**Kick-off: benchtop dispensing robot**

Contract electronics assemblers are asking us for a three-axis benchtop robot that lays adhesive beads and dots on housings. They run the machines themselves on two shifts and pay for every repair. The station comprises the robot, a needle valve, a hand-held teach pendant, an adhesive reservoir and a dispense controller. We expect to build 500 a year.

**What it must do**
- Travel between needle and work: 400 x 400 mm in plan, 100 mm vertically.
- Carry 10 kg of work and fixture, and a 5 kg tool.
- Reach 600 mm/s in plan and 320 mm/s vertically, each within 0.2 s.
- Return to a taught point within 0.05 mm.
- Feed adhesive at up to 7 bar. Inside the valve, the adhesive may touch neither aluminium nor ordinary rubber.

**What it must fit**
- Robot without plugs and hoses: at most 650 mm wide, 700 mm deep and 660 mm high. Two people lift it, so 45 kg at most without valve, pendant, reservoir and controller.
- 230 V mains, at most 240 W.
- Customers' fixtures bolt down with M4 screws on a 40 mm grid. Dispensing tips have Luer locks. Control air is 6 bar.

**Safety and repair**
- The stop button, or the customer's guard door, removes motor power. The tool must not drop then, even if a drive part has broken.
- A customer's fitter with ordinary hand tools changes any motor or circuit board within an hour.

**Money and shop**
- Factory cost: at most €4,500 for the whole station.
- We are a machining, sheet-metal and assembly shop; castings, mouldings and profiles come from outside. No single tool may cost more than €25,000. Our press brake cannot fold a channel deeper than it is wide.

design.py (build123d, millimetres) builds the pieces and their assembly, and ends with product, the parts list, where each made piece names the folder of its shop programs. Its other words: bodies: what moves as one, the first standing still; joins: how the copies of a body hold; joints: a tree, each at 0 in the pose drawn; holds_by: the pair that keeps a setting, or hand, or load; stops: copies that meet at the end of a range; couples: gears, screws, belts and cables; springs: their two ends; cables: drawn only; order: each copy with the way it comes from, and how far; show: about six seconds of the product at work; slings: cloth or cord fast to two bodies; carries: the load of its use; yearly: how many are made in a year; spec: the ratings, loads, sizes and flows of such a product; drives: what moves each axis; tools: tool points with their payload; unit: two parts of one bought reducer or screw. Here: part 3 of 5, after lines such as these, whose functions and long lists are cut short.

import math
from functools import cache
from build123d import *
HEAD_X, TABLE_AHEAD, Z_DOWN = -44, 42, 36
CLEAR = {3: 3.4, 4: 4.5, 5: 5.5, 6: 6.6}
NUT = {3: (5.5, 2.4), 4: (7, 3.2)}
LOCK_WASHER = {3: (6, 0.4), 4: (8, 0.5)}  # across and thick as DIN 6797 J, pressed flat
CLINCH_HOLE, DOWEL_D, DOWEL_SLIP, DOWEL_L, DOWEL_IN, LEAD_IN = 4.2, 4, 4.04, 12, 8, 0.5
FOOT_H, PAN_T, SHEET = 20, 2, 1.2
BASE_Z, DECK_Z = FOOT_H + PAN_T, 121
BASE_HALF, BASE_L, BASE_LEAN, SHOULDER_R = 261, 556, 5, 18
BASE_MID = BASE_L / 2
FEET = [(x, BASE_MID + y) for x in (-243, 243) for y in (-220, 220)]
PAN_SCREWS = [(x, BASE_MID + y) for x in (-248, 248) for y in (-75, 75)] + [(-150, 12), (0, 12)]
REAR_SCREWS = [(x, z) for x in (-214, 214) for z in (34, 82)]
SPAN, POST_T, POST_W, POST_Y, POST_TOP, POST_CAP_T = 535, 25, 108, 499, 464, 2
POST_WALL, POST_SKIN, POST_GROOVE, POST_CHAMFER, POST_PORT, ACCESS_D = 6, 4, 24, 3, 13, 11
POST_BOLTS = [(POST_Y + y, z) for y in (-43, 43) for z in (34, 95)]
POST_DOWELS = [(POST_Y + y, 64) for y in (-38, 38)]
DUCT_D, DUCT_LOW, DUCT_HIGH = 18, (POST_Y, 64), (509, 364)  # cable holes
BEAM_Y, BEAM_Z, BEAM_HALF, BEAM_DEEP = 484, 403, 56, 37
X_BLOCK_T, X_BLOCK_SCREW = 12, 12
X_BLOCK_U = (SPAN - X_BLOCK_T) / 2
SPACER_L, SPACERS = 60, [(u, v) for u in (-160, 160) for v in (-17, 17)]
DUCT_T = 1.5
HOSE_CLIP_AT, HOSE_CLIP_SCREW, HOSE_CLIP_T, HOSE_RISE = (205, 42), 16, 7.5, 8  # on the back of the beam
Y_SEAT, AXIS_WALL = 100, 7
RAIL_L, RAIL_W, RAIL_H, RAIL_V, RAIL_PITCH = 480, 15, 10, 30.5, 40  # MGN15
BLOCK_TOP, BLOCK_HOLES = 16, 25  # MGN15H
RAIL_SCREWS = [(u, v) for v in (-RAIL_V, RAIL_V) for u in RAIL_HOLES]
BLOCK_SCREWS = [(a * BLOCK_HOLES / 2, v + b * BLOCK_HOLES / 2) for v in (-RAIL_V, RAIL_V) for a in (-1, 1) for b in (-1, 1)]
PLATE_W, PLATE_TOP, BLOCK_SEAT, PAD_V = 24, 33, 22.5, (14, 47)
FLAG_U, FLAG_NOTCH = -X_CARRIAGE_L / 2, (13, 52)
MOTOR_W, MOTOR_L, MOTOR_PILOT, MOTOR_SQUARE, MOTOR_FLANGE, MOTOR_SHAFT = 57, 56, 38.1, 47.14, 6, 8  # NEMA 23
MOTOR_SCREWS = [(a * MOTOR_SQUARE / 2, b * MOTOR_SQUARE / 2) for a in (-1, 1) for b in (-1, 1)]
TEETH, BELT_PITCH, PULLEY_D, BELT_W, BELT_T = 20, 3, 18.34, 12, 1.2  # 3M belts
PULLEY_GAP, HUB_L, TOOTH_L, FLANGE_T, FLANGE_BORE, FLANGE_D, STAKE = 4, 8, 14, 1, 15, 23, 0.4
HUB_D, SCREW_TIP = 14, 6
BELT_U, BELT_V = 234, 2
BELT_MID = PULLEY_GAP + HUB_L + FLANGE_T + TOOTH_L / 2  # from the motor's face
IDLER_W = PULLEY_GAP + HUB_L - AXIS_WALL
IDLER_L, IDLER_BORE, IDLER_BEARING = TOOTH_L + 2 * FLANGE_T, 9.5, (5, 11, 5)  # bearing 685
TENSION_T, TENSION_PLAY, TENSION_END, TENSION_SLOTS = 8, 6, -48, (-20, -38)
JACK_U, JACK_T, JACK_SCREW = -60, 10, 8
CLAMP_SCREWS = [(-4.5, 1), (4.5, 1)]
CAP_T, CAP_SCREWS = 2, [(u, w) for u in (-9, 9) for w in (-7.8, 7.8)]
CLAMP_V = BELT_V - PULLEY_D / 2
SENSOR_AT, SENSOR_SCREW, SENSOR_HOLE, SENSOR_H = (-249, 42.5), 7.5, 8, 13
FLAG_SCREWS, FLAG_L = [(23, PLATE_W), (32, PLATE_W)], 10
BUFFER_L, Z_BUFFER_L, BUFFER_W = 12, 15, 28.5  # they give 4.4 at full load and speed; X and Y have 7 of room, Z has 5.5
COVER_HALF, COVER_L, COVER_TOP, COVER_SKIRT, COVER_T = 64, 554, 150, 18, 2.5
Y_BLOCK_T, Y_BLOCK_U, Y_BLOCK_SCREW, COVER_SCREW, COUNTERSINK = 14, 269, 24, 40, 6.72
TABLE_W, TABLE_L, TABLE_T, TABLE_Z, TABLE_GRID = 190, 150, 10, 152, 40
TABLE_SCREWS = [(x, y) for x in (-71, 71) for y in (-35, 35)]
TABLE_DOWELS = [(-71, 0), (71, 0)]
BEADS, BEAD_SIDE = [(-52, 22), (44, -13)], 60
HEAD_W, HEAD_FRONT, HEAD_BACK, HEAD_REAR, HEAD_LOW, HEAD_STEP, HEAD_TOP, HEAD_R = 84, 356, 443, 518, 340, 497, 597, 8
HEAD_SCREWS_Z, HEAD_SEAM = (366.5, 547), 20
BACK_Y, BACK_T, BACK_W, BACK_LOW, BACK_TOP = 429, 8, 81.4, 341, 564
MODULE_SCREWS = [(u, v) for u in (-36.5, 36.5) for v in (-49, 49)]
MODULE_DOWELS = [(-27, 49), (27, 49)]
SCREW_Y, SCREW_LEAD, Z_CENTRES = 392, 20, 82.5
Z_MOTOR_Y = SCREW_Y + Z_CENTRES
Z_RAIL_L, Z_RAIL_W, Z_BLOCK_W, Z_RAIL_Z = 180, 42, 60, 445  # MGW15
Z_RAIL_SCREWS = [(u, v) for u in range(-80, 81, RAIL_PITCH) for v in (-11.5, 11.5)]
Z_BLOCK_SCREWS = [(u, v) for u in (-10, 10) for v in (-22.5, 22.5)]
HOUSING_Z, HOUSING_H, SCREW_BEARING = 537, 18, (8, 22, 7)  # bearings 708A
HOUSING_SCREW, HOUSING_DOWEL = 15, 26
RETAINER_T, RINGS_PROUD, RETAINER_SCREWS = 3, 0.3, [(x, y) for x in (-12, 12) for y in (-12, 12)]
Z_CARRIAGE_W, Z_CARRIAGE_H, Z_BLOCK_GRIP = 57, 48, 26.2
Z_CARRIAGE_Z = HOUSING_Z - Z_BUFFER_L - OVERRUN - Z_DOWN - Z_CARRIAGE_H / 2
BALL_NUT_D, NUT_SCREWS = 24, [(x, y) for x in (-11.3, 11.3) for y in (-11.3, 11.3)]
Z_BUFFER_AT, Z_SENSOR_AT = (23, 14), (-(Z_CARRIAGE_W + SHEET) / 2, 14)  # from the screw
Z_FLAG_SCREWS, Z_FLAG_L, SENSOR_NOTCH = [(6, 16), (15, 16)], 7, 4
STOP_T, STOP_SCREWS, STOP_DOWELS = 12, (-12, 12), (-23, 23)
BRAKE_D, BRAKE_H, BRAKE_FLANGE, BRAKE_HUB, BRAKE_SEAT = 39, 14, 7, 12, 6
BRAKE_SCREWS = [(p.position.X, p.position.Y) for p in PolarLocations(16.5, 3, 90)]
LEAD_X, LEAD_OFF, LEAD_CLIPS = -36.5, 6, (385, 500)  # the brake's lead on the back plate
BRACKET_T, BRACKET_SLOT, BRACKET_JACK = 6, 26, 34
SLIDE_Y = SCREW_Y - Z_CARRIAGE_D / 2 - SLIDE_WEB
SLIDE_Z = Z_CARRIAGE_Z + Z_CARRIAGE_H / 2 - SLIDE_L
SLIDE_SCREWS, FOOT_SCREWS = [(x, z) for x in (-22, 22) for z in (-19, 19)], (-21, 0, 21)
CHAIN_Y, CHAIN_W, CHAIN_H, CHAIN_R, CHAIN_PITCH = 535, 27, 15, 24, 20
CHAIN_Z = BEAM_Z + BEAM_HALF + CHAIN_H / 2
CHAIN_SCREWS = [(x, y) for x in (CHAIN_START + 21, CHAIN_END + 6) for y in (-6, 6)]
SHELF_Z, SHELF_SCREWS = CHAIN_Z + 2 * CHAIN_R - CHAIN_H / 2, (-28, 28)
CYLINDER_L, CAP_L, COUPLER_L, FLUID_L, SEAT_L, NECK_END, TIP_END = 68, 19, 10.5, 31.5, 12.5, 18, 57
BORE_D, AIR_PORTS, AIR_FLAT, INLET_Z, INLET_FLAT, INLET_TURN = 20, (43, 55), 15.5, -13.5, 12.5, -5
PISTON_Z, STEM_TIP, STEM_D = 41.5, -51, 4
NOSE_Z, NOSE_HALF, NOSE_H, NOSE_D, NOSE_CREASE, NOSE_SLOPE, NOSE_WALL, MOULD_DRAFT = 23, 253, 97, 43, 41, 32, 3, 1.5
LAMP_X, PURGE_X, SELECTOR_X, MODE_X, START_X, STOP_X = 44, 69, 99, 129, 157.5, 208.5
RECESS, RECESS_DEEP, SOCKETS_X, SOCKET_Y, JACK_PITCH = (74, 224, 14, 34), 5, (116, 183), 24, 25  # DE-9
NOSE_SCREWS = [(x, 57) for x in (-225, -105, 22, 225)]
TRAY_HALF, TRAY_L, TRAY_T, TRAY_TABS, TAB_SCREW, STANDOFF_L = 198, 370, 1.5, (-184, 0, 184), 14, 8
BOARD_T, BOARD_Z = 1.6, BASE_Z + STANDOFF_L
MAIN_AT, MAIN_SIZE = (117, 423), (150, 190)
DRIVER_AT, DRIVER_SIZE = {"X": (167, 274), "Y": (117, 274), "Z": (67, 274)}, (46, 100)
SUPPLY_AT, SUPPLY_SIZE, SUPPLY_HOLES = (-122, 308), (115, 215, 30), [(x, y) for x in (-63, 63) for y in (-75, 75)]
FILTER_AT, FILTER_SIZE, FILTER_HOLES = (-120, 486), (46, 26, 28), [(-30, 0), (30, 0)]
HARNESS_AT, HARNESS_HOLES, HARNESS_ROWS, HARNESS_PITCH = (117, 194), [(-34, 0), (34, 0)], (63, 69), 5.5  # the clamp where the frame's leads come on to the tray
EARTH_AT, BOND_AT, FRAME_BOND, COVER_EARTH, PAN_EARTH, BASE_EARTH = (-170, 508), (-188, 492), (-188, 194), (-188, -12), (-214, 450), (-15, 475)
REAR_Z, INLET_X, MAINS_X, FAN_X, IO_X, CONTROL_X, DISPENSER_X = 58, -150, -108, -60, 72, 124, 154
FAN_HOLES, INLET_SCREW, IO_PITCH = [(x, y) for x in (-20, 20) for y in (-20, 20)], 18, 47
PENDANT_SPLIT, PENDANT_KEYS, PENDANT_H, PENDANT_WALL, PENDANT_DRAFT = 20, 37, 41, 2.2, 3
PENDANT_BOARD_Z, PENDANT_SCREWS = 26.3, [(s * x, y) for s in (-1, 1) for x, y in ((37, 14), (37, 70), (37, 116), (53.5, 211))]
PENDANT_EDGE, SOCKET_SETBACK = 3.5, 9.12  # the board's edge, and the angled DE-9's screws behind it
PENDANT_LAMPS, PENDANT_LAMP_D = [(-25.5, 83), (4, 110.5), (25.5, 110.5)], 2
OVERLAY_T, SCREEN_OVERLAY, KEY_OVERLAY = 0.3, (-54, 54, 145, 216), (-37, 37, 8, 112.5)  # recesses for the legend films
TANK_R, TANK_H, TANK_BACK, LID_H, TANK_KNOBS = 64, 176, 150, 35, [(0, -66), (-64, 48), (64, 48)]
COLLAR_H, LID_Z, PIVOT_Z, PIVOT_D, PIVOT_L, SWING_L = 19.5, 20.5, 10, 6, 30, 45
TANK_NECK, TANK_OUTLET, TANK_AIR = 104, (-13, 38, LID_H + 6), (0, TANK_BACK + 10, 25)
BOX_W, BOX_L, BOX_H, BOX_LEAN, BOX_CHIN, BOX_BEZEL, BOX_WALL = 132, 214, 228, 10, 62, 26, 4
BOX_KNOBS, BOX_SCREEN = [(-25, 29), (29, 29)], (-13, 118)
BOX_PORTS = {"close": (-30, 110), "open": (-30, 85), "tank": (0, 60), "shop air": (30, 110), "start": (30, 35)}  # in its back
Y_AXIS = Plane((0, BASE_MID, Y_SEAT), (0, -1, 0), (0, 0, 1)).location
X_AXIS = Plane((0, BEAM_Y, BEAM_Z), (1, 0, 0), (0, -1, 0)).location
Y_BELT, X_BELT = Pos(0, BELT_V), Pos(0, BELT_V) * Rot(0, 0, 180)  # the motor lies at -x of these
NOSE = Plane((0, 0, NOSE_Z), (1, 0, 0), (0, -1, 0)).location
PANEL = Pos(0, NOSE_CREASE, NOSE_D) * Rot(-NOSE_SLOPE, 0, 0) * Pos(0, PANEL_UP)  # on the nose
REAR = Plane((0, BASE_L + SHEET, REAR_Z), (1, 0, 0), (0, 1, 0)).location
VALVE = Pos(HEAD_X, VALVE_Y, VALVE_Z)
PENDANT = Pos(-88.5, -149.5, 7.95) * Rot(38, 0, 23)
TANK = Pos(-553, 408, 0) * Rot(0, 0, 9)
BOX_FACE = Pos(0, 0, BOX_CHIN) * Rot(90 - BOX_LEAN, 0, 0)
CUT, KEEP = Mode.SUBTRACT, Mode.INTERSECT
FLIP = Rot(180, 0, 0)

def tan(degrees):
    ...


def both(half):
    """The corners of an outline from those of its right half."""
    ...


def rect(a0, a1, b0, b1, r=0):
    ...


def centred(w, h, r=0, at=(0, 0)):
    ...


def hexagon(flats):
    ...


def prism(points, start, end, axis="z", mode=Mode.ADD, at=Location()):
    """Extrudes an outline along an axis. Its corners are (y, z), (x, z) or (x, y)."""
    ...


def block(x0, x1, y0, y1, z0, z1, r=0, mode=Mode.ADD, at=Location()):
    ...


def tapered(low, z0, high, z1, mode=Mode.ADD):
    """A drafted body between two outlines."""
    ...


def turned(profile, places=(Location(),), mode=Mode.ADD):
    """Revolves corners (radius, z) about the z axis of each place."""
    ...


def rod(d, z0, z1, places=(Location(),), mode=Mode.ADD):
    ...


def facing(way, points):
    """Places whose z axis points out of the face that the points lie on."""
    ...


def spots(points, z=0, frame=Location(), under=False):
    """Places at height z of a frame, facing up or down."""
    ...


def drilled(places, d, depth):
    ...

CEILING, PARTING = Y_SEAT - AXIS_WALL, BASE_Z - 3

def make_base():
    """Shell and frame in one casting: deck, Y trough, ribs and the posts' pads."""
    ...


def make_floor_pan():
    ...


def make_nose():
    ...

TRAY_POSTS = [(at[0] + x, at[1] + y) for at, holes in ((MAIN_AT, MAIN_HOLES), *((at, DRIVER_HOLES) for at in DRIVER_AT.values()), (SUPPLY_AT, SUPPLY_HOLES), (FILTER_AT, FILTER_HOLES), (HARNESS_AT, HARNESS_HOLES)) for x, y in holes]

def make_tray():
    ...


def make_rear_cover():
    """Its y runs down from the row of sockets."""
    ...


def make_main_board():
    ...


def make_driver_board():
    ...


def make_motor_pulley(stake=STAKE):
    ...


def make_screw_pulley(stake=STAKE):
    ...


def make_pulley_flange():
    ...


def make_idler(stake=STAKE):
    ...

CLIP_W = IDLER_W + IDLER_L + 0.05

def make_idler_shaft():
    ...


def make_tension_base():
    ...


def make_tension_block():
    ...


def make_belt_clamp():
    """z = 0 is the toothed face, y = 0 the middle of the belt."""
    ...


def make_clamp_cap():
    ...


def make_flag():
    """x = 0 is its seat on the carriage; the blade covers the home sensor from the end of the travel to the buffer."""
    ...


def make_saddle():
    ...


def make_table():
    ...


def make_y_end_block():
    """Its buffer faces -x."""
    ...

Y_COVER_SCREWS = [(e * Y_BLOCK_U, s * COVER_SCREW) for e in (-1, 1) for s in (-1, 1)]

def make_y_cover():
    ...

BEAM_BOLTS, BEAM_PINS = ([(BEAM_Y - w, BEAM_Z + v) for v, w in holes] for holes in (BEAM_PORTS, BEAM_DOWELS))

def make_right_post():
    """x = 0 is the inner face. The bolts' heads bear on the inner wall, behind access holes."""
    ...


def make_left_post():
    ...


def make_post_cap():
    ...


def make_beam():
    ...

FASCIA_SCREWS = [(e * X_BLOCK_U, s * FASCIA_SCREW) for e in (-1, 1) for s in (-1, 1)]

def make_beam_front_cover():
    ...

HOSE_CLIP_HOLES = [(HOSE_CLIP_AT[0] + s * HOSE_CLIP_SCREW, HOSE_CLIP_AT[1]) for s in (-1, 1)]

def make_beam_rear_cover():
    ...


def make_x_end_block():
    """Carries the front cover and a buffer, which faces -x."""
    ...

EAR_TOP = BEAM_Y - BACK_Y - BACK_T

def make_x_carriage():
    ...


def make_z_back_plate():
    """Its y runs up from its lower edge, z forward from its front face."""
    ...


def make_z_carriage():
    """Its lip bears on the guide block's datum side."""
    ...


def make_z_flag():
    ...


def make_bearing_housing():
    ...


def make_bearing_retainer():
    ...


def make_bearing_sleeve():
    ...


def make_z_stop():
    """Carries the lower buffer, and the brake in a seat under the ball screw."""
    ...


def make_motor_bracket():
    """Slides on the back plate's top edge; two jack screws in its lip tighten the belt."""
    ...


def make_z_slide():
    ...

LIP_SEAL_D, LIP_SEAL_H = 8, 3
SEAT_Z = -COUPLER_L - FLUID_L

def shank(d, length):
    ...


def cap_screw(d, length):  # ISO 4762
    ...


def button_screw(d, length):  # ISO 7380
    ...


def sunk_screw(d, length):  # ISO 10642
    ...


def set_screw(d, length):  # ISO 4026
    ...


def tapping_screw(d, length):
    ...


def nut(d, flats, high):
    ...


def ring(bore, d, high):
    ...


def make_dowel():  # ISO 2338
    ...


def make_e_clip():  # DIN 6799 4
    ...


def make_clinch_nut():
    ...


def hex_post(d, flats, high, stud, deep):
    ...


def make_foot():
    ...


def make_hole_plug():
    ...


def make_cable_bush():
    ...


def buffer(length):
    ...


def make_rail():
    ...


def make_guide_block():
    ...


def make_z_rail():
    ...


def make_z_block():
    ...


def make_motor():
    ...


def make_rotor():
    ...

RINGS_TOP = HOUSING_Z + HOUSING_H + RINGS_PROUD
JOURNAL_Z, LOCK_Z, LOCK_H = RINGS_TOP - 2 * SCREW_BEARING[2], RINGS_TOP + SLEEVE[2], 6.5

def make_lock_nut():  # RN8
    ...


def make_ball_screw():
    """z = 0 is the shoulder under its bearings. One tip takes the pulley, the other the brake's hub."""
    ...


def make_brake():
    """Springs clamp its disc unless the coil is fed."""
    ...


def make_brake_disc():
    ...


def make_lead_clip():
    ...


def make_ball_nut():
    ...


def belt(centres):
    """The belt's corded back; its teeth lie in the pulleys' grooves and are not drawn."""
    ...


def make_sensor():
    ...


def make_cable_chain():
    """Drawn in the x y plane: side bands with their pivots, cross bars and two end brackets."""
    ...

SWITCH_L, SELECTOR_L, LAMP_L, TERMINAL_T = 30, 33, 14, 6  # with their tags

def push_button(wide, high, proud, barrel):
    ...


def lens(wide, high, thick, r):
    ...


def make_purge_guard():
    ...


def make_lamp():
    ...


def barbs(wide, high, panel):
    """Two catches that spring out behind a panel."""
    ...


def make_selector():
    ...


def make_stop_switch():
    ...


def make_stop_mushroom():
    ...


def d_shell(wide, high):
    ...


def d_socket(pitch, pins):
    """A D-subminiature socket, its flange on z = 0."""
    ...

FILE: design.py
@cache
def make_pendant_lamp():
    with BuildPart() as part:
        top = PENDANT_KEYS - OVERLAY_T - PENDANT_BOARD_Z - BOARD_T
        turned([(0, 0), (1.5, 0), (1.5, 4), (PENDANT_LAMP_D / 2, 4), (PENDANT_LAMP_D / 2, top), (0, top)])
    return part.part


PLUG_L, PLUG_EAR, PLUG_BODY = 37, 16, 28


@cache
def make_plug():
    """A moulded DE-9 plug, in its socket's frame."""
    with BuildPart() as part:
        prism(centred(33, 14, 3), 5.8, PLUG_EAR)
        tapered(centred(18.6, 14, 3), PLUG_EAR, centred(17, 11, 3), PLUG_BODY)
        for k in range(5):  # grip ribs
            prism(centred(11, 14.4 - 0.5 * k), PLUG_EAR + 1.5 + 2 * k, PLUG_EAR + 2.5 + 2 * k)
        turned([(0, PLUG_BODY), *((r, PLUG_BODY + 3 * k + z) for k in range(3) for r, z in ((3.4, 0), (3.4, 1), (4.8 - 0.4 * k, 1), (4.8 - 0.4 * k, 3))), (0, PLUG_L)])
        prism(d_shell(JACK_PITCH - 6.8, 9.1), 1.5, 5.8)
        prism(d_shell(JACK_PITCH - 7.8, 8.2), 1.5, 6.6, mode=CUT)
        drilled(spots([(-JACK_PITCH / 2, 0), (JACK_PITCH / 2, 0)], PLUG_EAR), 3.2, PLUG_EAR)
    return part.part


@cache
def make_thumb_screw():
    with BuildPart() as part:
        turned([(0, 20), (2.8, 20, 1), (2.8, 0), *shank(3, 14)])
        prism(centred(6, 0.8), 19, 20, mode=CUT)
    return part.part


@cache
def make_ferrite():
    with BuildPart() as part:
        turned([(2.5, -20), (4, -20), (4.5, -16), (8.5, -16, 2.5), (8.5, 16, 2.5), (4.5, 16), (4, 20), (2.5, 20)])
    return part.part


@cache
def round_socket(pins):
    with BuildPart() as part:
        turned([(0, 1), (6, 1), (6, 7), (8, 7), (8, 2), (9.5, 2), (9.5, 0), (8, 0), (8, -8), (6, -8), (6, -13), (0, -13)])
        rod(1, 1, 6, list(PolarLocations(3.5, pins)))
    return part.part


ROUND_PLUG_L = 32


@cache
def round_plug(pins):  # GX16
    with BuildPart() as part:
        turned([(0, 1.5), (5.8, 1.5), (5.8, 7), (8, 7), (8, 2.5), (9.3, 2.5), (9.3, 10), (7.5, 10), (7.5, ROUND_PLUG_L, 2), (0, ROUND_PLUG_L)])
        rod(1.05, 1, 6.5, list(PolarLocations(3.5, pins)), CUT)
    return part.part


def make_inlet():
    with BuildPart() as part:
        prism(both([(15, -17, 2), (23, 0, 4), (15, 17, 2)]), 0, 3)
        prism(centred(27, 31, 2), -20, 0)
        prism(both([(8, -13), (12, -9), (12, 3)]), -13, 3, mode=CUT)
        prism(centred(22, 7, 0, (0, 10)), 2, 3, mode=CUT)  # fuse drawer
        for x, y in ((-7, -3), (0, -7), (7, -3)):
            prism(centred(2, 4, 0, (x, y)), -13, -1)
        drilled(spots([(-INLET_SCREW, 0), (INLET_SCREW, 0)], 3), CLEAR[3], 3)
    return part.part


def make_mains_switch():
    with BuildPart() as part:
        prism(centred(21, 15), 0, 2)
        prism(centred(19, 12.7), -11, 0)
        prism(centred(7.8, 4.8), -17, -11)
        prism([(-8.3, 2), (8.3, 2), (8.3, 5), (-8.3, 3)], -5, 5, "y")
        barbs(19, 6, SHEET)
    return part.part


def make_fan():
    with BuildPart() as part:
        prism(centred(50, 50, 4), -15, 0)
        turned(rect(12, 23.5, -15, 0), mode=CUT)
        for k in range(7):
            block(11, 24, -0.5, 0.5, -6, 6, at=Pos(0, 0, -7.5) * Rot(0, 0, k * 360 / 7) * Rot(40, 0, 0))
        drilled(spots(FAN_HOLES), CLEAR[3], 15)
    return part.part


@cache
def terminal_block(wide, high):
    with BuildPart() as part:
        prism(centred(wide, high, 1), 0, TERMINAL_T)
    return part.part


def eared_case(size, holes):
    """A metal case on a foot plate with screw holes."""
    with BuildPart() as part:
        prism(centred(*size[:2], 1), 0, size[2])
        prism(centred(2 * holes[-1][0] + 10, 2 * holes[-1][1] + 12, 2), 0, BOARD_T)
        drilled(spots(holes, BOARD_T), CLEAR[3], BOARD_T)
    return part.part


def make_harness_clamp():
    low, high = (z - BOARD_Z for z in HARNESS_ROWS)
    with BuildPart() as part:
        prism(both([(39, 0), (39, BOARD_T), (29, BOARD_T), (29, high + 6, 3)]), -4, 4, "y")
        prism(rect(-26, 26, low - 2.5, high + 2.5, 2), -4, 4, "y", CUT)
        prism(rect(-26, 26, 3, low - 5.5, 2), -4, 4, "y", CUT)
        drilled(spots(HARNESS_HOLES, BOARD_T), CLEAR[3], BOARD_T)
    return part.part


# ---------------------------------------------------------------- bought fluid parts
AIR_ELBOW = (8, 3, 19)  # the tube's mouth: along the fitting, to its side, up


@cache
def make_air_fitting():
    """A banjo flow control: z along its M5 stud, the tube leaves along y."""
    along, side, up = AIR_ELBOW
    mouth = facing("+y", [(side, up, along)])
    with BuildPart() as part:
        turned([(0, 26), (3.8, 26, 0.6), (3.8, 18), (2, 18), (2, 14), (4.9, 14), (4.9, 2.5), (4, 2.5), (4, 0), (2.5, 0), (2.5, -4), (0, -4)])
        prism(hexagon(7), 14, 16.5)
        turned([(0, 0), (4.6, 0), (4.6, -1.2), (3.4, -1.2), (3.4, -2.4), (4.3, -2.4), (4.3, -14), (3, -15), (3, -up - 2), (0, -up - 2)], mouth)
        drilled(mouth, TUBE_D, 10)
        drilled(mouth, 2, up + 0.6)
        drilled(facing("+x", [(side, 0, along)]), 1.6, side)
        rod(2, -4, along + 1, mode=CUT)
    return part.part


HOSE_D, TUBE_D, FITTING_L = 6.35, 4, 29
HOSE_LANES = {"open": (-6, TUBE_D), "close": (-1, TUBE_D), "adhesive": (5.5, HOSE_D)}


def make_hose_clip():
    """The lines snap into raised seats, which hold them off the cover and the edges of its vents."""
    top = HOSE_RISE + 2.5
    with BuildPart() as part:
        prism(centred(2 * HOSE_CLIP_SCREW + 10, 12, 2), 0, HOSE_CLIP_T)
        prism(centred(21, 12), HOSE_CLIP_T, top)
        for x, d in HOSE_LANES.values():
            drilled(facing("+y", [(x, 6, HOSE_RISE)]), d, 12)
            prism(centred(0.8 * d, 12, 0, (x, 0)), HOSE_RISE, top, mode=CUT)
        drilled(spots([(-HOSE_CLIP_SCREW, 0), (HOSE_CLIP_SCREW, 0)], HOSE_CLIP_T), CLEAR[3], HOSE_CLIP_T)
    return part.part


def make_lip_seal():
    """A U-cup, open to the adhesive; the spring in it is not drawn."""
    inner, outer = STEM_D / 2 - 0.02, LIP_SEAL_D / 2 + 0.02
    with BuildPart() as part:
        turned([(inner, 0), (inner + 0.5, 0), (inner + 0.5, 1.8, 0.4), (outer - 0.6, 1.8, 0.4), (outer - 0.6, 0), (outer, 0), (outer, LIP_SEAL_H), (inner + 0.3, LIP_SEAL_H), (inner, LIP_SEAL_H - 0.6)])
    return part.part


@cache
def make_hose_fitting():
    with BuildPart() as part:
        turned([(0, FITTING_L), (5, FITTING_L), (5, 2), (5.8, 2), (5.8, 0), (4, 0), (4, -4.5), (0, -4.5)])
        prism(hexagon(12), 4, 10)
        prism(hexagon(13), FITTING_L - 13, FITTING_L - 1)
        rod(HOSE_D, FITTING_L - 11, FITTING_L, mode=CUT)
        rod(3, -5, FITTING_L, mode=CUT)
    return part.part


LUER_D, LUER_MOUTH, LUER_L = 7.8, 4, 9.5  # ISO 80369-7 Luer lock, 6 % cone


def make_luer_adapter():
    with BuildPart() as part:
        turned([(0.9, 5), (2.5, 5), (2.5, 0), (4.8, 0), (5.2, -0.4), (5.2, -LUER_L, 0.8), (LUER_D / 2, -LUER_L), (LUER_D / 2, -3), (2.255, -3), (2, -11.5), (0.9, -11.5)])
    return part.part


def make_tip():
    """A tapered dispensing tip; z = 0 is its mouth, with the lugs that screw into the adapter."""
    end = NECK_END + LUER_MOUTH - TIP_END
    with BuildPart() as part:
        turned([(2.225, 0), (LUER_D / 2, 0), (LUER_D / 2, -5), (3.2, -5), (2.4, -15.5), (1.9, -15.5), (0.6, end), (0.3, end), (1.97, -8.5)])
    return part.part


def make_sample():
    with BuildPart() as part:
        prism(centred(220, 146), 0, 1)
    return part.part


@cache
def make_bead():
    with BuildPart() as part:
        prism(centred(BEAD_SIDE + 2, BEAD_SIDE + 2, 2), 0, 0.8)
        prism(centred(BEAD_SIDE - 2, BEAD_SIDE - 2, 0.5), 0, 0.8, mode=CUT)
    return part.part


def port(places):
    """A push-in socket for a tube, 10 high; its mouth is at the place."""
    turned([(0, -11), (5, -11), (5, 0), (TUBE_D / 2, 0), (TUBE_D / 2, -4), (0, -4)], places)


TANK_RIM = [(TANK_NECK / 2, 0), (TANK_NECK / 2, LID_Z - 6), (TANK_NECK / 2 + 4, LID_Z - 6), (TANK_NECK / 2 + 4, LID_Z)]  # the collar bears under it
SWINGS = [Pos(x, y, PIVOT_Z) * Rot(0, 0, turn) for (x, y), turn in zip(TANK_KNOBS, (-90, 150, 30))]  # x points the way a bolt swings out


def make_reservoir():
    with BuildPart() as part:
        prism(both([(TANK_R - 2, 0), (84, 124, 4), (50, TANK_BACK, 10)]), 10, TANK_H)
        prism(both([(66, 88, 3), (72, 122, 4), (46, TANK_BACK - 6, 8)]), TANK_H, TANK_H + 12)
        prism(both([(TANK_R - 4, 10), (80, 122, 2), (48, TANK_BACK - 4, 6)]), 10, TANK_H - 4, mode=CUT)
        turned([(0, 0), (TANK_R - 6, 0), (TANK_R - 6, 4), (TANK_R - 3, 5), (TANK_R - 3, 28), (TANK_R, 29), (TANK_R, TANK_H), *((r, TANK_H + z) for r, z in TANK_RIM), (0, TANK_H + LID_Z)])
        rod(TANK_NECK - 10, 12, TANK_H + LID_Z, mode=CUT)
        turned(rect(49.6, 53, TANK_H + LID_Z - 2, TANK_H + LID_Z), mode=CUT)  # for O-ring 100 x 2.5
        for z in range(50, 150, 30):
            for s in (-1, 1):
                prism([(s * (TANK_R - 0.5), 14), (s * 83, 124), (s * 90, 124), (s * 70, 14)], z, z + 1.5, mode=CUT)
        block(-3, 3, -TANK_R - 1, 2 - TANK_R, 61, 87, mode=CUT)  # level window
        turned([(0, 14), (2, 14), (2, 6), (4, 6), (4, 2), (8, 2), (8, -3), (0, -3)], facing("+x", [(82, 112, 60)]))  # vent lever
        port(facing("+y", [TANK_AIR]))
    return part.part


LID_OUTLINE = both([(18, -76, 20), (66, -26, 90), (82, 62, 16), (40, 84, 80)])


def swing_slots(behind):
    for place in SWINGS:
        block(-behind, 30, -4.7, 4.7, -PIVOT_Z, LID_H, 2, CUT, place)


def make_reservoir_collar():
    pivots = [place * Rot(turn, 0, 0) for place in SWINGS for turn in (-90, 90)]
    with BuildPart() as part:
        prism(LID_OUTLINE, 0, COLLAR_H)
        turned([(0, 0), *TANK_RIM, (0, LID_Z)], mode=CUT)
        swing_slots(9)
        rod(PIVOT_D, 0, PIVOT_L, pivots, CUT)
        rod(10, PIVOT_L / 2, 60, pivots, CUT)
    return part.part


@cache
def make_swing_bolt():
    with BuildPart() as part:
        rod(16, -4.5, 4.5, [Rot(90, 0, 0)])
        turned([(0, 0), *shank(8, SWING_L)], [FLIP])
        rod(PIVOT_D + 0.05, -5, 5, [Rot(90, 0, 0)], CUT)
    return part.part


def make_reservoir_lid():
    outlet = [Pos(*TANK_OUTLET)]
    with BuildPart() as part:
        prism(LID_OUTLINE, LID_Z, LID_H)
        fillet(part.edges().group_by(Axis.Z)[-1], 3)
        swing_slots(4.7)
        turned([(4, 0), (9, 0), (9, -8), (HOSE_D / 2, -8), (HOSE_D / 2, -198), (1.5, -198), (1.5, -6), (4, -6)], outlet)  # dip tube
        drilled(outlet, 8, 6)  # M8 x 1
        drilled(outlet, 3, 60)
    return part.part

@cache
def make_reservoir_knob():
    with BuildPart() as part:
        turned([(0, 26), (4, 26), (4, 2), (9, 2), (9, 22), (23, 23), (23, 36, 5), (9, 41), (0, 41)])
        rod(26, 21, 42, list(PolarLocations(30, 3, 90)), CUT)
    return part.part


BOX_SET, BOX_CATCH = (BOX_H - BOX_CHIN) * tan(BOX_LEAN), 64
BOX_FEET = [(s * (BOX_W / 2 - 2), y) for s in (-1, 1) for y in (62, BOX_L - 12)]
BOX_KEYS = [(21 * k, y) for y in (60, 81) for k in range(-2, 3)] + [(43, 108), (43, 130)]


def make_controller_case():
    half, inner = BOX_W / 2, BOX_W / 2 - BOX_WALL
    with BuildPart() as part:
        prism([(BOX_BEZEL, 7), (BOX_L, 7), (BOX_L, BOX_H + 3), (BOX_SET + BOX_BEZEL, BOX_H - 3), (BOX_BEZEL, BOX_CHIN)], -half, half, "x")
        fillet(part.edges().group_by(Axis.Z)[-2], 3)
        block(-inner, inner, 0, BOX_L - BOX_WALL, 7 + BOX_WALL, BOX_H - 3 - BOX_WALL, mode=CUT)
        for k in range(5):
            z = 71 + 30.5 * k
            for x in (-half, half - 2):
                prism([(53 + 7 * k, z - 1.5), (BOX_L, z + 2.5), (BOX_L, z + 5.5), (53 + 7 * k, z + 1.5)], x, x + 2, "x", CUT)
        block(-inner - 0.7, inner + 0.7, BOX_CATCH, BOX_CATCH + 4, 34, BOX_H - 12, mode=CUT)
        rod(18, 0, 30, spots(BOX_FEET), CUT)
        port(facing("+y", [(x, BOX_L + 10, z) for x, z in BOX_PORTS.values()]))
    return part.part


@cache
def make_controller_foot():
    with BuildPart() as part:
        turned([(0, 0), (9, 0, 1), (9, 27), (7, 30), (0, 30)])
    return part.part


def make_controller_front():
    half = BOX_W / 2
    with BuildPart() as part:
        prism([(0, 7), (BOX_BEZEL, 7), (BOX_BEZEL, BOX_CHIN), (BOX_SET + BOX_BEZEL, BOX_H - 3), (BOX_SET, BOX_H), (0, BOX_CHIN)], -half, half, "x")
        for z0, z1, wide, bow in ((7, 26, half - 12, 28), (26, BOX_CHIN - 6, half, 32)):
            prism([(-wide, 0), (0, -bow, 2.1 * wide), (wide, 0)], z0, z1)
        block(5 - half, half - 5, 5, 163, -3, 1, 2, CUT, BOX_FACE)
        block(BOX_WALL - half, half - BOX_WALL, -36, 160, -40, -13, mode=CUT, at=BOX_FACE)
        for s in (-1, 1):  # catches
            hook = [(-0.1, BOX_CATCH), (0.5, BOX_CATCH), (-0.5, BOX_CATCH + 3.5), (-2, BOX_CATCH + 3.5)]
            for y, z in ((8, 36), (34, 200)):
                prism([(s * (half - BOX_WALL + x), h) for x, h in [(-2, y), (-0.1, y), *hook]], z, z + 12)
        prism(centred(72, 50, 3, BOX_SCREEN), -3, -2, at=BOX_FACE)
        rod(6, -3, 5, spots(BOX_KNOBS, 0, BOX_FACE))  # knurled shafts
    return part.part


@cache
def controller_knob(grip):
    with BuildPart() as part:
        turned([(0, 0), (16, 0), (15.5, 12, 2), (0, 12)])
        if grip:
            tapered(centred(36, 9, 2), 4, centred(32, 6, 2), 20)
        rod(5.97, 0, 9, mode=CUT)
    return part.part


# ---------------------------------------------------------------- places
def head(y, z, x=0):
    return Pos(HEAD_X + x, y, z)


def each(frames, points, z=0, under=False):
    return [place for frame in frames for place in spots(points, z, frame, under)]


def on_washers(places, d):
    return [place * Pos(0, 0, LOCK_WASHER[d][1]) for place in places]


def panel(x, z=0):
    return NOSE * PANEL * Pos(x, 0, z)


def pair(x=0, y=0):
    return [(-x, -y), (x, y)]


AXES = (Y_AXIS, X_AXIS)  # copies are numbered in this order, then Z
BELTS = (Y_AXIS * Y_BELT, X_AXIS * X_BELT)
CARRIAGES = (Y_AXIS * Pos(TABLE_AHEAD, 0), X_AXIS * Pos(HEAD_X, 0))
MOTORS = [frame * Pos(-BELT_U, 0, -AXIS_WALL) for frame in BELTS] + [head(Z_MOTOR_Y, BACK_TOP) * Rot(0, 0, 90)]
PULLEYS = [frame * Pos(0, 0, PULLEY_GAP) for frame in MOTORS] + [head(SCREW_Y, BACK_TOP + PULLEY_GAP) * Rot(0, 0, -90)]
IDLERS = [frame * Pos(BELT_U, 0) for frame in BELTS]
WHEELS = [frame * Pos(0, 0, HUB_L) for frame in PULLEYS] + [frame * Pos(0, 0, IDLER_W) for frame in IDLERS]
IDLER_BEARINGS = [frame * Pos(0, 0, IDLER_W + z) for frame in IDLERS for z in (0, IDLER_L - IDLER_BEARING[2])]
SCREW_BEARINGS = [head(SCREW_Y, JOURNAL_Z + k * SCREW_BEARING[2]) for k in (0, 1)]
JACKS = [frame * Pos(TENSION_END, 0, -AXIS_WALL - TENSION_T / 2) * Rot(0, -90, 0) for frame in IDLERS]
CLAMPS = [frame * Pos(0, CLAMP_V, BELT_MID - AXIS_WALL) * Rot(90, 0, 0) for frame in CARRIAGES]
FLAGS = [frame * Pos(FLAG_U, 0) for frame in CARRIAGES]
HOUSING, Z_CARRIAGE, Z_STOP = head(SCREW_Y, HOUSING_Z), head(SCREW_Y, Z_CARRIAGE_Z), head(SCREW_Y, BACK_LOW)
SENSORS = [frame * Pos(*SENSOR_AT) for frame in AXES] + [HOUSING * Pos(*Z_SENSOR_AT) * Rot(0, 0, 90) * FLIP]
Y_BLOCKS = [Y_AXIS * Rot(0, 0, turn) * Pos(Y_BLOCK_U, 0, DECK_Z - Y_SEAT) for turn in (0, 180)]
X_BLOCKS = [X_AXIS * Rot(0, 0, turn) * Pos(X_BLOCK_U, 0) for turn in (0, 180)]
Y_COVER, FASCIA = Y_AXIS * Pos(0, 0, COVER_TOP - Y_SEAT), X_AXIS * Pos(0, 0, BEAM_DEEP)
TABLE = Pos(0, BASE_MID - TABLE_AHEAD, TABLE_Z)
SIDES = (("-x", -1), ("+x", 1))
POST_CAPS = [Pos(0, POST_Y, POST_TOP) * Rot(0, 0, turn) * Pos(SPAN / 2, 0) for turn in (180, 0)]
UPRIGHT = Rot(90, 0, 0)
Z_RAIL, Z_BLOCK = (head(BACK_Y, z) * UPRIGHT * Rot(0, 0, 90) for z in (Z_RAIL_Z, Z_CARRIAGE_Z))
BEHIND = BACK_Y + BACK_T
CHAIN_FLOORS = [(x, CHAIN_Y + y, z) for (x, y), z in zip(CHAIN_SCREWS, [CHAIN_Z - CHAIN_H / 2] * 2 + [SHELF_Z] * 2)]
FLUID_BODY = VALVE * Pos(0, 0, -COUPLER_L) * Rot(0, 0, INLET_TURN)
INLET = FLUID_BODY * facing("+x", [(INLET_FLAT, 0, INLET_Z)])[0]
AIR_FITTINGS = [VALVE * place * Rot(0, 0, turn) for place, turn in zip(facing("+x", [(AIR_FLAT, 0, z) for z in AIR_PORTS]), (-45, 5))]
OUTLET = TANK * Pos(0, 0, TANK_H) * Pos(*TANK_OUTLET)
SOCKETS = spots([(x, SOCKET_Y) for x in SOCKETS_X], NOSE_D - RECESS_DEEP, NOSE)
IO_SOCKET = REAR * Pos(IO_X, 0) * Rot(0, 0, 180)
PENDANT_SEAM, PENDANT_TOP = PENDANT * Pos(0, 0, PENDANT_SPLIT), PENDANT * Pos(0, 0, PENDANT_BOARD_Z + BOARD_T)
PLUGS = [SOCKETS[0], PENDANT_SEAM * Pos(0, PENDANT_EDGE) * UPRIGHT]
FERRITES = [Plane(at, z_dir=way).location for at, way in (((96, -157, 29), (-0.1, -1, -0.35)), ((-56, -255, 8.6), (0.2, -1, 0)))]
STUDS = [(Pos(*EARTH_AT, BASE_Z), TRAY_T), (Pos(*BOND_AT, BASE_Z), TRAY_T), (REAR * Pos(*COVER_EARTH) * FLIP, SHEET), (Pos(*PAN_EARTH, FOOT_H), PAN_T), (Pos(*FRAME_BOND, BASE_Z), TRAY_T)]
RETAINER, NECK = head(SCREW_Y, RINGS_TOP), VALVE * Pos(0, 0, SEAT_Z - NECK_END)
BOARDS = [Pos(*at, BOARD_Z) for at in DRIVER_AT.values()]
BRAKE, COLLAR = Z_STOP * Pos(0, 0, BRAKE_SEAT), TANK * Pos(0, 0, TANK_H)
CLIPS = [head(BACK_Y, z, LEAD_X) * UPRIGHT for z in LEAD_CLIPS]
HOSE_CLIP = X_AXIS * Pos(*HOSE_CLIP_AT, -AXIS_WALL - SPACER_L - DUCT_T) * FLIP
# The short screws that hold sheet stand on lock washers
PAN_SEATS = spots(PAN_SCREWS, FOOT_H, under=True)
REAR_SEATS = facing("+y", [(x, BASE_L + SHEET, z) for x, z in REAR_SCREWS])
TRAY_SEATS = facing("+y", [(x, BASE_L + SHEET, BASE_Z + TAB_SCREW) for x in TRAY_TABS])
SHELF_SEATS = facing("+y", [(HEAD_X + x, BEHIND + TRAY_T, SHELF_Z - 14) for x in SHELF_SCREWS])
HEAD_SEATS = [p for side, s in SIDES for p in facing(side, [(HEAD_X + s * HEAD_W / 2, BACK_Y + BACK_T / 2, z) for z in HEAD_SCREWS_Z])]

if __name__ == "__main__":
    assembly = Compound(children=[
        Location() * make_base(),  # Base-1
        Pos(0, 0, FOOT_H) * make_floor_pan(),  # Floor pan-1
        *[p * button_screw(4, 10) for p in on_washers(PAN_SEATS, 4)],  # Pan screw
        *[p * make_foot() for p in spots(FEET, FOOT_H)],  # Foot
        *[p * cap_screw(5, 20) for p in spots(FEET, FOOT_H - 8, under=True)],  # Foot screw
        NOSE * make_nose(),  # Nose-1
        *[p * tapping_screw(4.2, 22) for p in spots(NOSE_SCREWS, -9.62, NOSE, True)],  # Nose screw
        panel(LAMP_X) * make_lamp(),  # Power lamp-1
        panel(LAMP_X, -NOSE_WALL) * FLIP * nut(8, 10, 2),  # Lamp nut-1
        panel(PURGE_X) * push_button(20, 24, 6, 16),  # Purge switch-1
        panel(PURGE_X, 6) * lens(16, 16, 7.5, 8),  # Purge button-1
        panel(PURGE_X, 6) * make_purge_guard(),  # Purge guard-1
        panel(SELECTOR_X) * make_selector(),  # Program selector-1
        panel(MODE_X) * push_button(17, 19, 2.5, 12),  # Mode switch-1
        panel(MODE_X, 2.5) * lens(11.5, 11.5, 4, 1),  # Mode button-1
        panel(MODE_X, -NOSE_WALL) * FLIP * nut(12, 15, 2.5),  # Mode nut-1
        panel(START_X) * push_button(18, 24, 6.5, 16),  # Start switch-1
        panel(START_X, 6.5) * lens(15, 21, 2.5, 1),  # Start button-1
        panel(STOP_X) * make_stop_switch(),  # Stop switch-1
        panel(STOP_X, 8) * make_stop_mushroom(),  # Stop button-1
        *[p * FLIP * nut(16, 19, 3) for p in [panel(x, -NOSE_WALL) for x in (PURGE_X, START_X, STOP_X)] + spots([(CONTROL_X, 0), (DISPENSER_X, 0)], -SHEET, REAR)],  # Panel nut
        *[p * d_socket(JACK_PITCH, 9) for p in SOCKETS],  # Front socket
        IO_SOCKET * d_socket(IO_PITCH, 25),  # IO socket-1
        *[p * hex_post(3, 4.8, 5, 8, 4.6) for p in each(SOCKETS, pair(JACK_PITCH / 2), 0.8) + each([IO_SOCKET], pair(IO_PITCH / 2), 0.8)],  # Jack post
        *[p * Rot(0, 0, 30) * nut(3, *NUT[3]) for p in each(SOCKETS, pair(JACK_PITCH / 2), -NOSE_WALL, True) + each([IO_SOCKET], pair(IO_PITCH / 2), -SHEET, True)],  # Jack nut

        Pos(0, BASE_L, BASE_Z) * make_tray(),  # Tray-1
        REAR * make_rear_cover(),  # Rear cover-1
        *[p * button_screw(4, 10) for p in on_washers(REAR_SEATS, 4)],  # Rear screw
        *[p * make_clinch_nut() for p in facing("-y", [(x, BASE_L - TRAY_T, BASE_Z + TAB_SCREW) for x in TRAY_TABS]) + facing("-z", [(x, y, z - TRAY_T) for x, y, z in CHAIN_FLOORS]) + spots(HOSE_CLIP_HOLES, -AXIS_WALL - SPACER_L, X_AXIS)],  # Clinch nut
        *[p * button_screw(3, 6) for p in on_washers(TRAY_SEATS, 3)],  # Tray screw
        *[p * ring(3, CLINCH_HOLE, STANDOFF_L) for p in spots(TRAY_POSTS, BASE_Z)],  # Standoff
        *[p * button_screw(3, 6) for p in spots(TRAY_POSTS, BOARD_Z + BOARD_T)],  # Board screw
        Pos(*MAIN_AT, BOARD_Z) * make_main_board(),  # Main board-1
        *[p * make_driver_board() for p in BOARDS],  # Driver board
        Pos(*SUPPLY_AT, BOARD_Z) * eared_case(SUPPLY_SIZE, SUPPLY_HOLES),  # Power supply-1
        facing("+y", [(SUPPLY_AT[0], SUPPLY_AT[1] + SUPPLY_SIZE[1] / 2, BOARD_Z + 18)])[0] * terminal_block(110, 14),  # Supply terminals-1
        Pos(*FILTER_AT, BOARD_Z) * eared_case(FILTER_SIZE, FILTER_HOLES),  # Mains filter-1
        *[facing(way, [(FILTER_AT[0], FILTER_AT[1] + s * FILTER_SIZE[1] / 2, BOARD_Z + 18)])[0] * terminal_block(42, 14) for way, s in (("-y", -1), ("+y", 1))],  # Filter terminals
        Pos(*HARNESS_AT, BOARD_Z) * make_harness_clamp(),  # Harness clamp-1
        *[p * ring(0, 4, 12) for p, _ in STUDS],  # Earth stud
        *[p * Pos(0, 0, t) * ring(4.3, 8, 1) for p, t in [*STUDS, (Pos(*BASE_EARTH, CEILING), -1)]],  # Earth washer
        Pos(*BASE_EARTH, CEILING - 1) * FLIP * button_screw(4, 8),  # Earth screw-1
        *[p * Pos(0, 0, t + 1) * nut(4, *NUT[4]) for p, t in STUDS],  # Earth nut
        REAR * Pos(INLET_X, 0) * make_inlet(),  # Mains inlet-1
        *[p * button_screw(3, 8) for p in spots(pair(INLET_SCREW), 3, REAR * Pos(INLET_X, 0))],  # Inlet screw
        REAR * Pos(MAINS_X, 0) * Rot(0, 0, 90) * make_mains_switch(),  # Mains switch-1
        REAR * Pos(FAN_X, 0, -SHEET) * make_fan(),  # Fan-1
        *[p * button_screw(3, 20) for p in spots(FAN_HOLES, 0, REAR * Pos(FAN_X, 0))],  # Fan screw
        *[p * Rot(0, 0, 30) * nut(3, *NUT[3]) for p in spots(pair(INLET_SCREW), -SHEET, REAR * Pos(INLET_X, 0), True) + spots(FAN_HOLES, -SHEET - 15, REAR * Pos(FAN_X, 0), True)],  # Rear nut
        REAR * Pos(CONTROL_X, 0) * round_socket(7),  # Control socket-1
        REAR * Pos(DISPENSER_X, 0) * round_socket(3),  # Dispenser socket-1
        REAR * Pos(CONTROL_X, 0) * round_plug(7),  # Shorting plug-1
        REAR * Pos(DISPENSER_X, 0) * round_plug(3),  # Dispenser plug-1

        *[p * make_rail() for p in each(AXES, pair(0, RAIL_V))],  # Rail
        *[p * make_guide_block() for p in each(CARRIAGES, pair(0, RAIL_V))],  # Guide block
        *[p * cap_screw(3, 12) for p in each(AXES, RAIL_SCREWS, RAIL_H - 4.5)],  # Rail screw
        *[p * cap_screw(3, 10) for p in each(CARRIAGES, BLOCK_SCREWS, BLOCK_SEAT)],  # Block screw
        *[p * make_motor() for p in MOTORS],  # Motor
        *[p * make_rotor() for p in MOTORS],  # Rotor
        *[p * cap_screw(4, 12) for p in each(MOTORS, MOTOR_SCREWS, -MOTOR_FLANGE, True)],  # Motor screw
        *[p * make_motor_pulley() for p in PULLEYS[:3]],  # Motor pulley
        PULLEYS[3] * make_screw_pulley(),  # Screw pulley-1
        *[p * Rot(0, 0, turn) * Pos(d / 2 + 3.5, 0, HUB_L / 2) * Rot(0, 90, 0) * set_screw(3, 4) for p, d in zip(PULLEYS, [MOTOR_SHAFT] * 3 + [SCREW_TIP]) for turn in (0, 90)],  # Set screw
        *[p * seat * make_pulley_flange() for p in WHEELS for seat in (Pos(0, 0, FLANGE_T) * FLIP, Pos(0, 0, IDLER_L - FLANGE_T))],  # Pulley flange
        *[p * make_idler() for p in WHEELS[4:]],  # Idler
        *[p * ring(5, 6.9, 5) for p in IDLER_BEARINGS],  # Idler inner ring
        *[p * ring(7.3, 11, 5) for p in IDLER_BEARINGS],  # Idler outer ring
        *[p * Pos(0, 0, IDLER_BEARING[2]) * ring(5.1, 6.5, IDLER_L - 2 * IDLER_BEARING[2]) for p in WHEELS[4:]],  # Idler spacer
        *[p * make_idler_shaft() for p in IDLERS],  # Idler shaft
        *[p * Pos(0, 0, CLIP_W) * make_e_clip() for p in IDLERS],  # Idler clip
        *[p * Pos(0, 0, -AXIS_WALL) * make_tension_base() for p in IDLERS],  # Tension base
        *[p * Pos(JACK_U, 0, -AXIS_WALL) * make_tension_block() for p in IDLERS],  # Tension block
        *[p * cap_screw(4, 14) for p in each(IDLERS, [(u, 0) for u in TENSION_SLOTS] + [(JACK_U, -JACK_SCREW), (JACK_U, JACK_SCREW)], -AXIS_WALL - TENSION_T, True)],  # Tensioner screw
        *[p * Pos(0, 0, 25) * cap_screw(4, 25) for p in JACKS],  # Tension screw
        *[p * Pos(0, 0, TENSION_END - JACK_U + JACK_T / 2) * Rot(0, 0, 30) * nut(4, *NUT[4]) for p in JACKS],  # Tension nut
        *[p * Pos(0, 0, BELT_MID - AXIS_WALL) * belt(2 * BELT_U) for p in BELTS],  # Long belt
        *[p * make_belt_clamp() for p in CLAMPS],  # Belt clamp
        *[p * Pos(0, 0, BELT_T) * make_clamp_cap() for p in CLAMPS],  # Clamp cap
        *[p * button_screw(3, 10) for p in each(CLAMPS, CAP_SCREWS, BELT_T + CAP_T)],  # Clamp cap screw
        *[p * cap_screw(4, 12) for p in each(CARRIAGES, CLAMP_SCREWS, PLATE_TOP - 4.5)],  # Clamp screw
        *[p * make_flag() for p in FLAGS],  # Flag
        *[f * p * button_screw(3, 6) for f in FLAGS for p in facing("-x", [(-SHEET, v, w) for v, w in FLAG_SCREWS])],  # Flag screw
        *[p * make_sensor() for p in SENSORS],  # Home sensor
        *[p * button_screw(3, 6) for p in each(SENSORS, pair(SENSOR_SCREW), 1.5)],  # Sensor screw

        CARRIAGES[0] * make_saddle(),  # Saddle-1
        TABLE * make_table(),  # Table-1
        *[p * cap_screw(4, 12) for p in spots(TABLE_SCREWS, TABLE_T - 5, TABLE)],  # Table screw
        *[p * make_dowel() for p in spots(TABLE_DOWELS, -DOWEL_IN, TABLE)],  # Table dowel
        *[p * make_y_end_block() for p in Y_BLOCKS],  # Y end block
        *[p * cap_screw(4, 16) for p in each(Y_BLOCKS, pair(0, Y_BLOCK_SCREW), 8)],  # Y block screw
        *[p * Pos(-Y_BLOCK_T / 2, 0, Y_SEAT + BUFFER_W - DECK_Z) * Rot(0, -90, 0) * buffer(BUFFER_L) for p in Y_BLOCKS],  # Buffer
        Y_COVER * make_y_cover(),  # Y cover-1
        *[p * sunk_screw(3, 8) for p in spots(Y_COVER_SCREWS, 0, Y_COVER)],  # Y cover screw
        TABLE * Pos(0, 0, TABLE_T) * make_sample(),  # Sample plate-1
        *[p * make_bead() for p in spots(BEADS, TABLE_T + 1, TABLE)],  # Adhesive bead

        Pos(-SPAN / 2, POST_Y, FOOT_H) * make_left_post(),  # Left post-1
        Pos(SPAN / 2, POST_Y, FOOT_H) * make_right_post(),  # Right post-1
        *[p * cap_screw(6, 16) for way, s in SIDES for p in facing(way, [(s * (SPAN / 2 + POST_WALL), *b) for b in POST_BOLTS])],  # Post bolt
        *[p * make_dowel() for way, s in SIDES for p in facing(way, [(s * (SPAN / 2 - DOWEL_IN), *b) for b in POST_DOWELS])],  # Post dowel
        *[p * cap_screw(5, 16) for way, s in SIDES for p in facing(way, [(s * (SPAN / 2 + POST_WALL), *b) for b in BEAM_BOLTS])],  # Beam bolt
        *[p * make_dowel() for way, s in SIDES for p in facing(way, [(s * (SPAN / 2 - DOWEL_IN), *b) for b in BEAM_PINS])],  # Beam dowel
        *[p * make_hole_plug() for way, s in SIDES for p in facing(way, [(s * (SPAN / 2 + POST_T), *b) for b in POST_BOLTS + BEAM_BOLTS])],  # Hole plug
        *[p * FLIP * make_cable_bush() for way, s in SIDES for p in facing(way, [(s * SPAN / 2, *b) for b in (DUCT_LOW, DUCT_HIGH)])],  # Cable bush
        *[p * make_post_cap() for p in POST_CAPS],  # Post cap
        *[p * button_screw(3, 8) for p in each(POST_CAPS, [(POST_PORT, -POST_GROOVE), (POST_PORT, POST_GROOVE)], POST_CAP_T)],  # Post cap screw
        X_AXIS * make_beam(),  # Beam-1
        *[p * make_x_end_block() for p in X_BLOCKS],  # X end block
        *[p * cap_screw(4, 30) for p in each(X_BLOCKS, pair(0, X_BLOCK_SCREW), 24)],  # X block screw
        *[p * Pos(-X_BLOCK_T / 2, 0, BUFFER_W) * Rot(0, -90, 0) * buffer(BUFFER_L) for p in X_BLOCKS],  # Buffer
        FASCIA * make_beam_front_cover(),  # Beam front cover-1
        *[p * button_screw(3, 8) for p in spots(FASCIA_SCREWS, 0, FASCIA)],  # Front cover screw
        X_AXIS * make_beam_rear_cover(),  # Beam rear cover-1
        *[p * hex_post(4, 7, SPACER_L, 6, 9) for p in spots(SPACERS, -AXIS_WALL, X_AXIS, True)],  # Cover spacer
        *[p * button_screw(4, 8) for p in spots(SPACERS, -AXIS_WALL - SPACER_L - DUCT_T, X_AXIS, True)],  # Spacer screw
        HOSE_CLIP * make_hose_clip(),  # Hose clip-1
        *[p * button_screw(3, 12) for p in spots(pair(HOSE_CLIP_SCREW), HOSE_CLIP_T, HOSE_CLIP)],  # Hose clip screw
        CARRIAGES[1] * make_x_carriage(),  # X carriage-1
        Pos(0, CHAIN_Y, CHAIN_Z) * UPRIGHT * make_cable_chain(),  # Cable chain-1
        *[Pos(x, y, z + 2) * button_screw(3, 6) for x, y, z in CHAIN_FLOORS],  # Chain screw

        head(BACK_Y, BACK_LOW) * UPRIGHT * make_z_back_plate(),  # Z back plate-1
        *[p * cap_screw(4, 16) for p in spots(MODULE_SCREWS, EAR_TOP + BACK_T, CARRIAGES[1])],  # Module screw
        *[p * make_dowel() for p in spots(MODULE_DOWELS, EAR_TOP - DOWEL_IN, CARRIAGES[1])],  # Module dowel
        Z_RAIL * make_z_rail(),  # Z rail-1
        Z_BLOCK * make_z_block(),  # Z guide block-1
        *[p * cap_screw(4, 12) for p in spots(Z_RAIL_SCREWS, 5, Z_RAIL)],  # Z rail screw
        Z_CARRIAGE * make_z_carriage(),  # Z carriage-1
        *[p * cap_screw(4, 30) for p in spots(Z_BLOCK_SCREWS, BLOCK_TOP + Z_BLOCK_GRIP, Z_BLOCK)],  # Z block screw
        Z_CARRIAGE * Pos(-Z_CARRIAGE_W / 2, 0) * Plane.YZ.location * make_z_flag(),  # Z flag-1
        *[Z_CARRIAGE * p * button_screw(3, 6) for p in facing("-x", [(-Z_CARRIAGE_W / 2 - SHEET, y, z) for y, z in Z_FLAG_SCREWS])],  # Flag screw
        SCREW_BEARINGS[0] * Rot(0, 0, -90) * make_ball_screw(),  # Ball screw-1
        Z_CARRIAGE * Pos(0, 0, Z_CARRIAGE_H / 2) * make_ball_nut(),  # Ball nut-1
        *[p * cap_screw(4, 12) for p in spots(NUT_SCREWS, Z_CARRIAGE_H / 2 + 3.8, Z_CARRIAGE)],  # Ball nut screw
        HOUSING * make_bearing_housing(),  # Bearing housing-1
        *[p * cap_screw(5, 16) for p in facing("+y", [(HEAD_X + s * HOUSING_SCREW, BEHIND, HOUSING_Z + HOUSING_H / 2) for s in (-1, 1)])],  # Housing screw
        *[p * make_dowel() for p in facing("+y", [(HEAD_X + s * HOUSING_DOWEL, BACK_Y - DOWEL_IN, HOUSING_Z + HOUSING_H / 2) for s in (-1, 1)])],  # Housing dowel
        *[p * ring(8, 12.5, 7) for p in SCREW_BEARINGS],  # Screw inner ring
        *[p * ring(13, 22, 7) for p in SCREW_BEARINGS],  # Screw outer ring
        RETAINER * make_bearing_retainer(),  # Bearing retainer-1
        *[p * cap_screw(3, 8) for p in spots(RETAINER_SCREWS, RETAINER_T, RETAINER)],  # Retainer screw
        RETAINER * make_bearing_sleeve(),  # Bearing sleeve-1
        head(SCREW_Y, LOCK_Z) * make_lock_nut(),  # Lock nut-1
        Z_STOP * make_z_stop(),  # Z stop-1
        *[p * cap_screw(4, 16) for p in facing("+y", [(HEAD_X + x, BEHIND, BACK_LOW + STOP_T / 2) for x in STOP_SCREWS])],  # Z stop screw
        *[p * make_dowel() for p in facing("+y", [(HEAD_X + x, BACK_Y - DOWEL_IN, BACK_LOW + STOP_T / 2) for x in STOP_DOWELS])],  # Stop dowel
        BRAKE * make_brake(),  # Z brake-1
        BRAKE * Rot(0, 0, -90) * make_brake_disc(),  # Brake disc-1

        *[p * cap_screw(3, 12) for p in spots(BRAKE_SCREWS, BRAKE_FLANGE, BRAKE)],  # Brake screw
        *[p * make_lead_clip() for p in CLIPS],  # Lead clip
        *[p * Pos(0, 0, 1.5) * button_screw(3, 6) for p in CLIPS],  # Lead clip screw
        *[p * buffer(Z_BUFFER_L) for p in spots([Z_BUFFER_AT], STOP_T, Z_STOP) + spots([Z_BUFFER_AT], 0, HOUSING, True)],  # Z buffer
        head(Z_MOTOR_Y, BACK_TOP) * make_motor_bracket(),  # Motor bracket-1
        *[head(BACK_Y + BACK_T / 2, BACK_TOP + BRACKET_T, s * BRACKET_SLOT) * cap_screw(4, 14) for s in (-1, 1)],  # Bracket screw
        *[p * cap_screw(4, 12) for p in facing("+y", [(HEAD_X + s * BRACKET_JACK, BEHIND + 12, BACK_TOP - 4.5) for s in (-1, 1)])],  # Jack screw
        head(SCREW_Y + Z_CENTRES / 2, BACK_TOP + BELT_MID) * Rot(0, 0, 90) * belt(Z_CENTRES),  # Z belt-1
        head(SLIDE_Y, SLIDE_Z) * make_z_slide(),  # Z slide-1
        *[p * cap_screw(4, 12) for p in facing("-y", [(HEAD_X + x, SLIDE_Y + 4.5, Z_CARRIAGE_Z + z) for x, z in SLIDE_SCREWS])],  # Slide screw
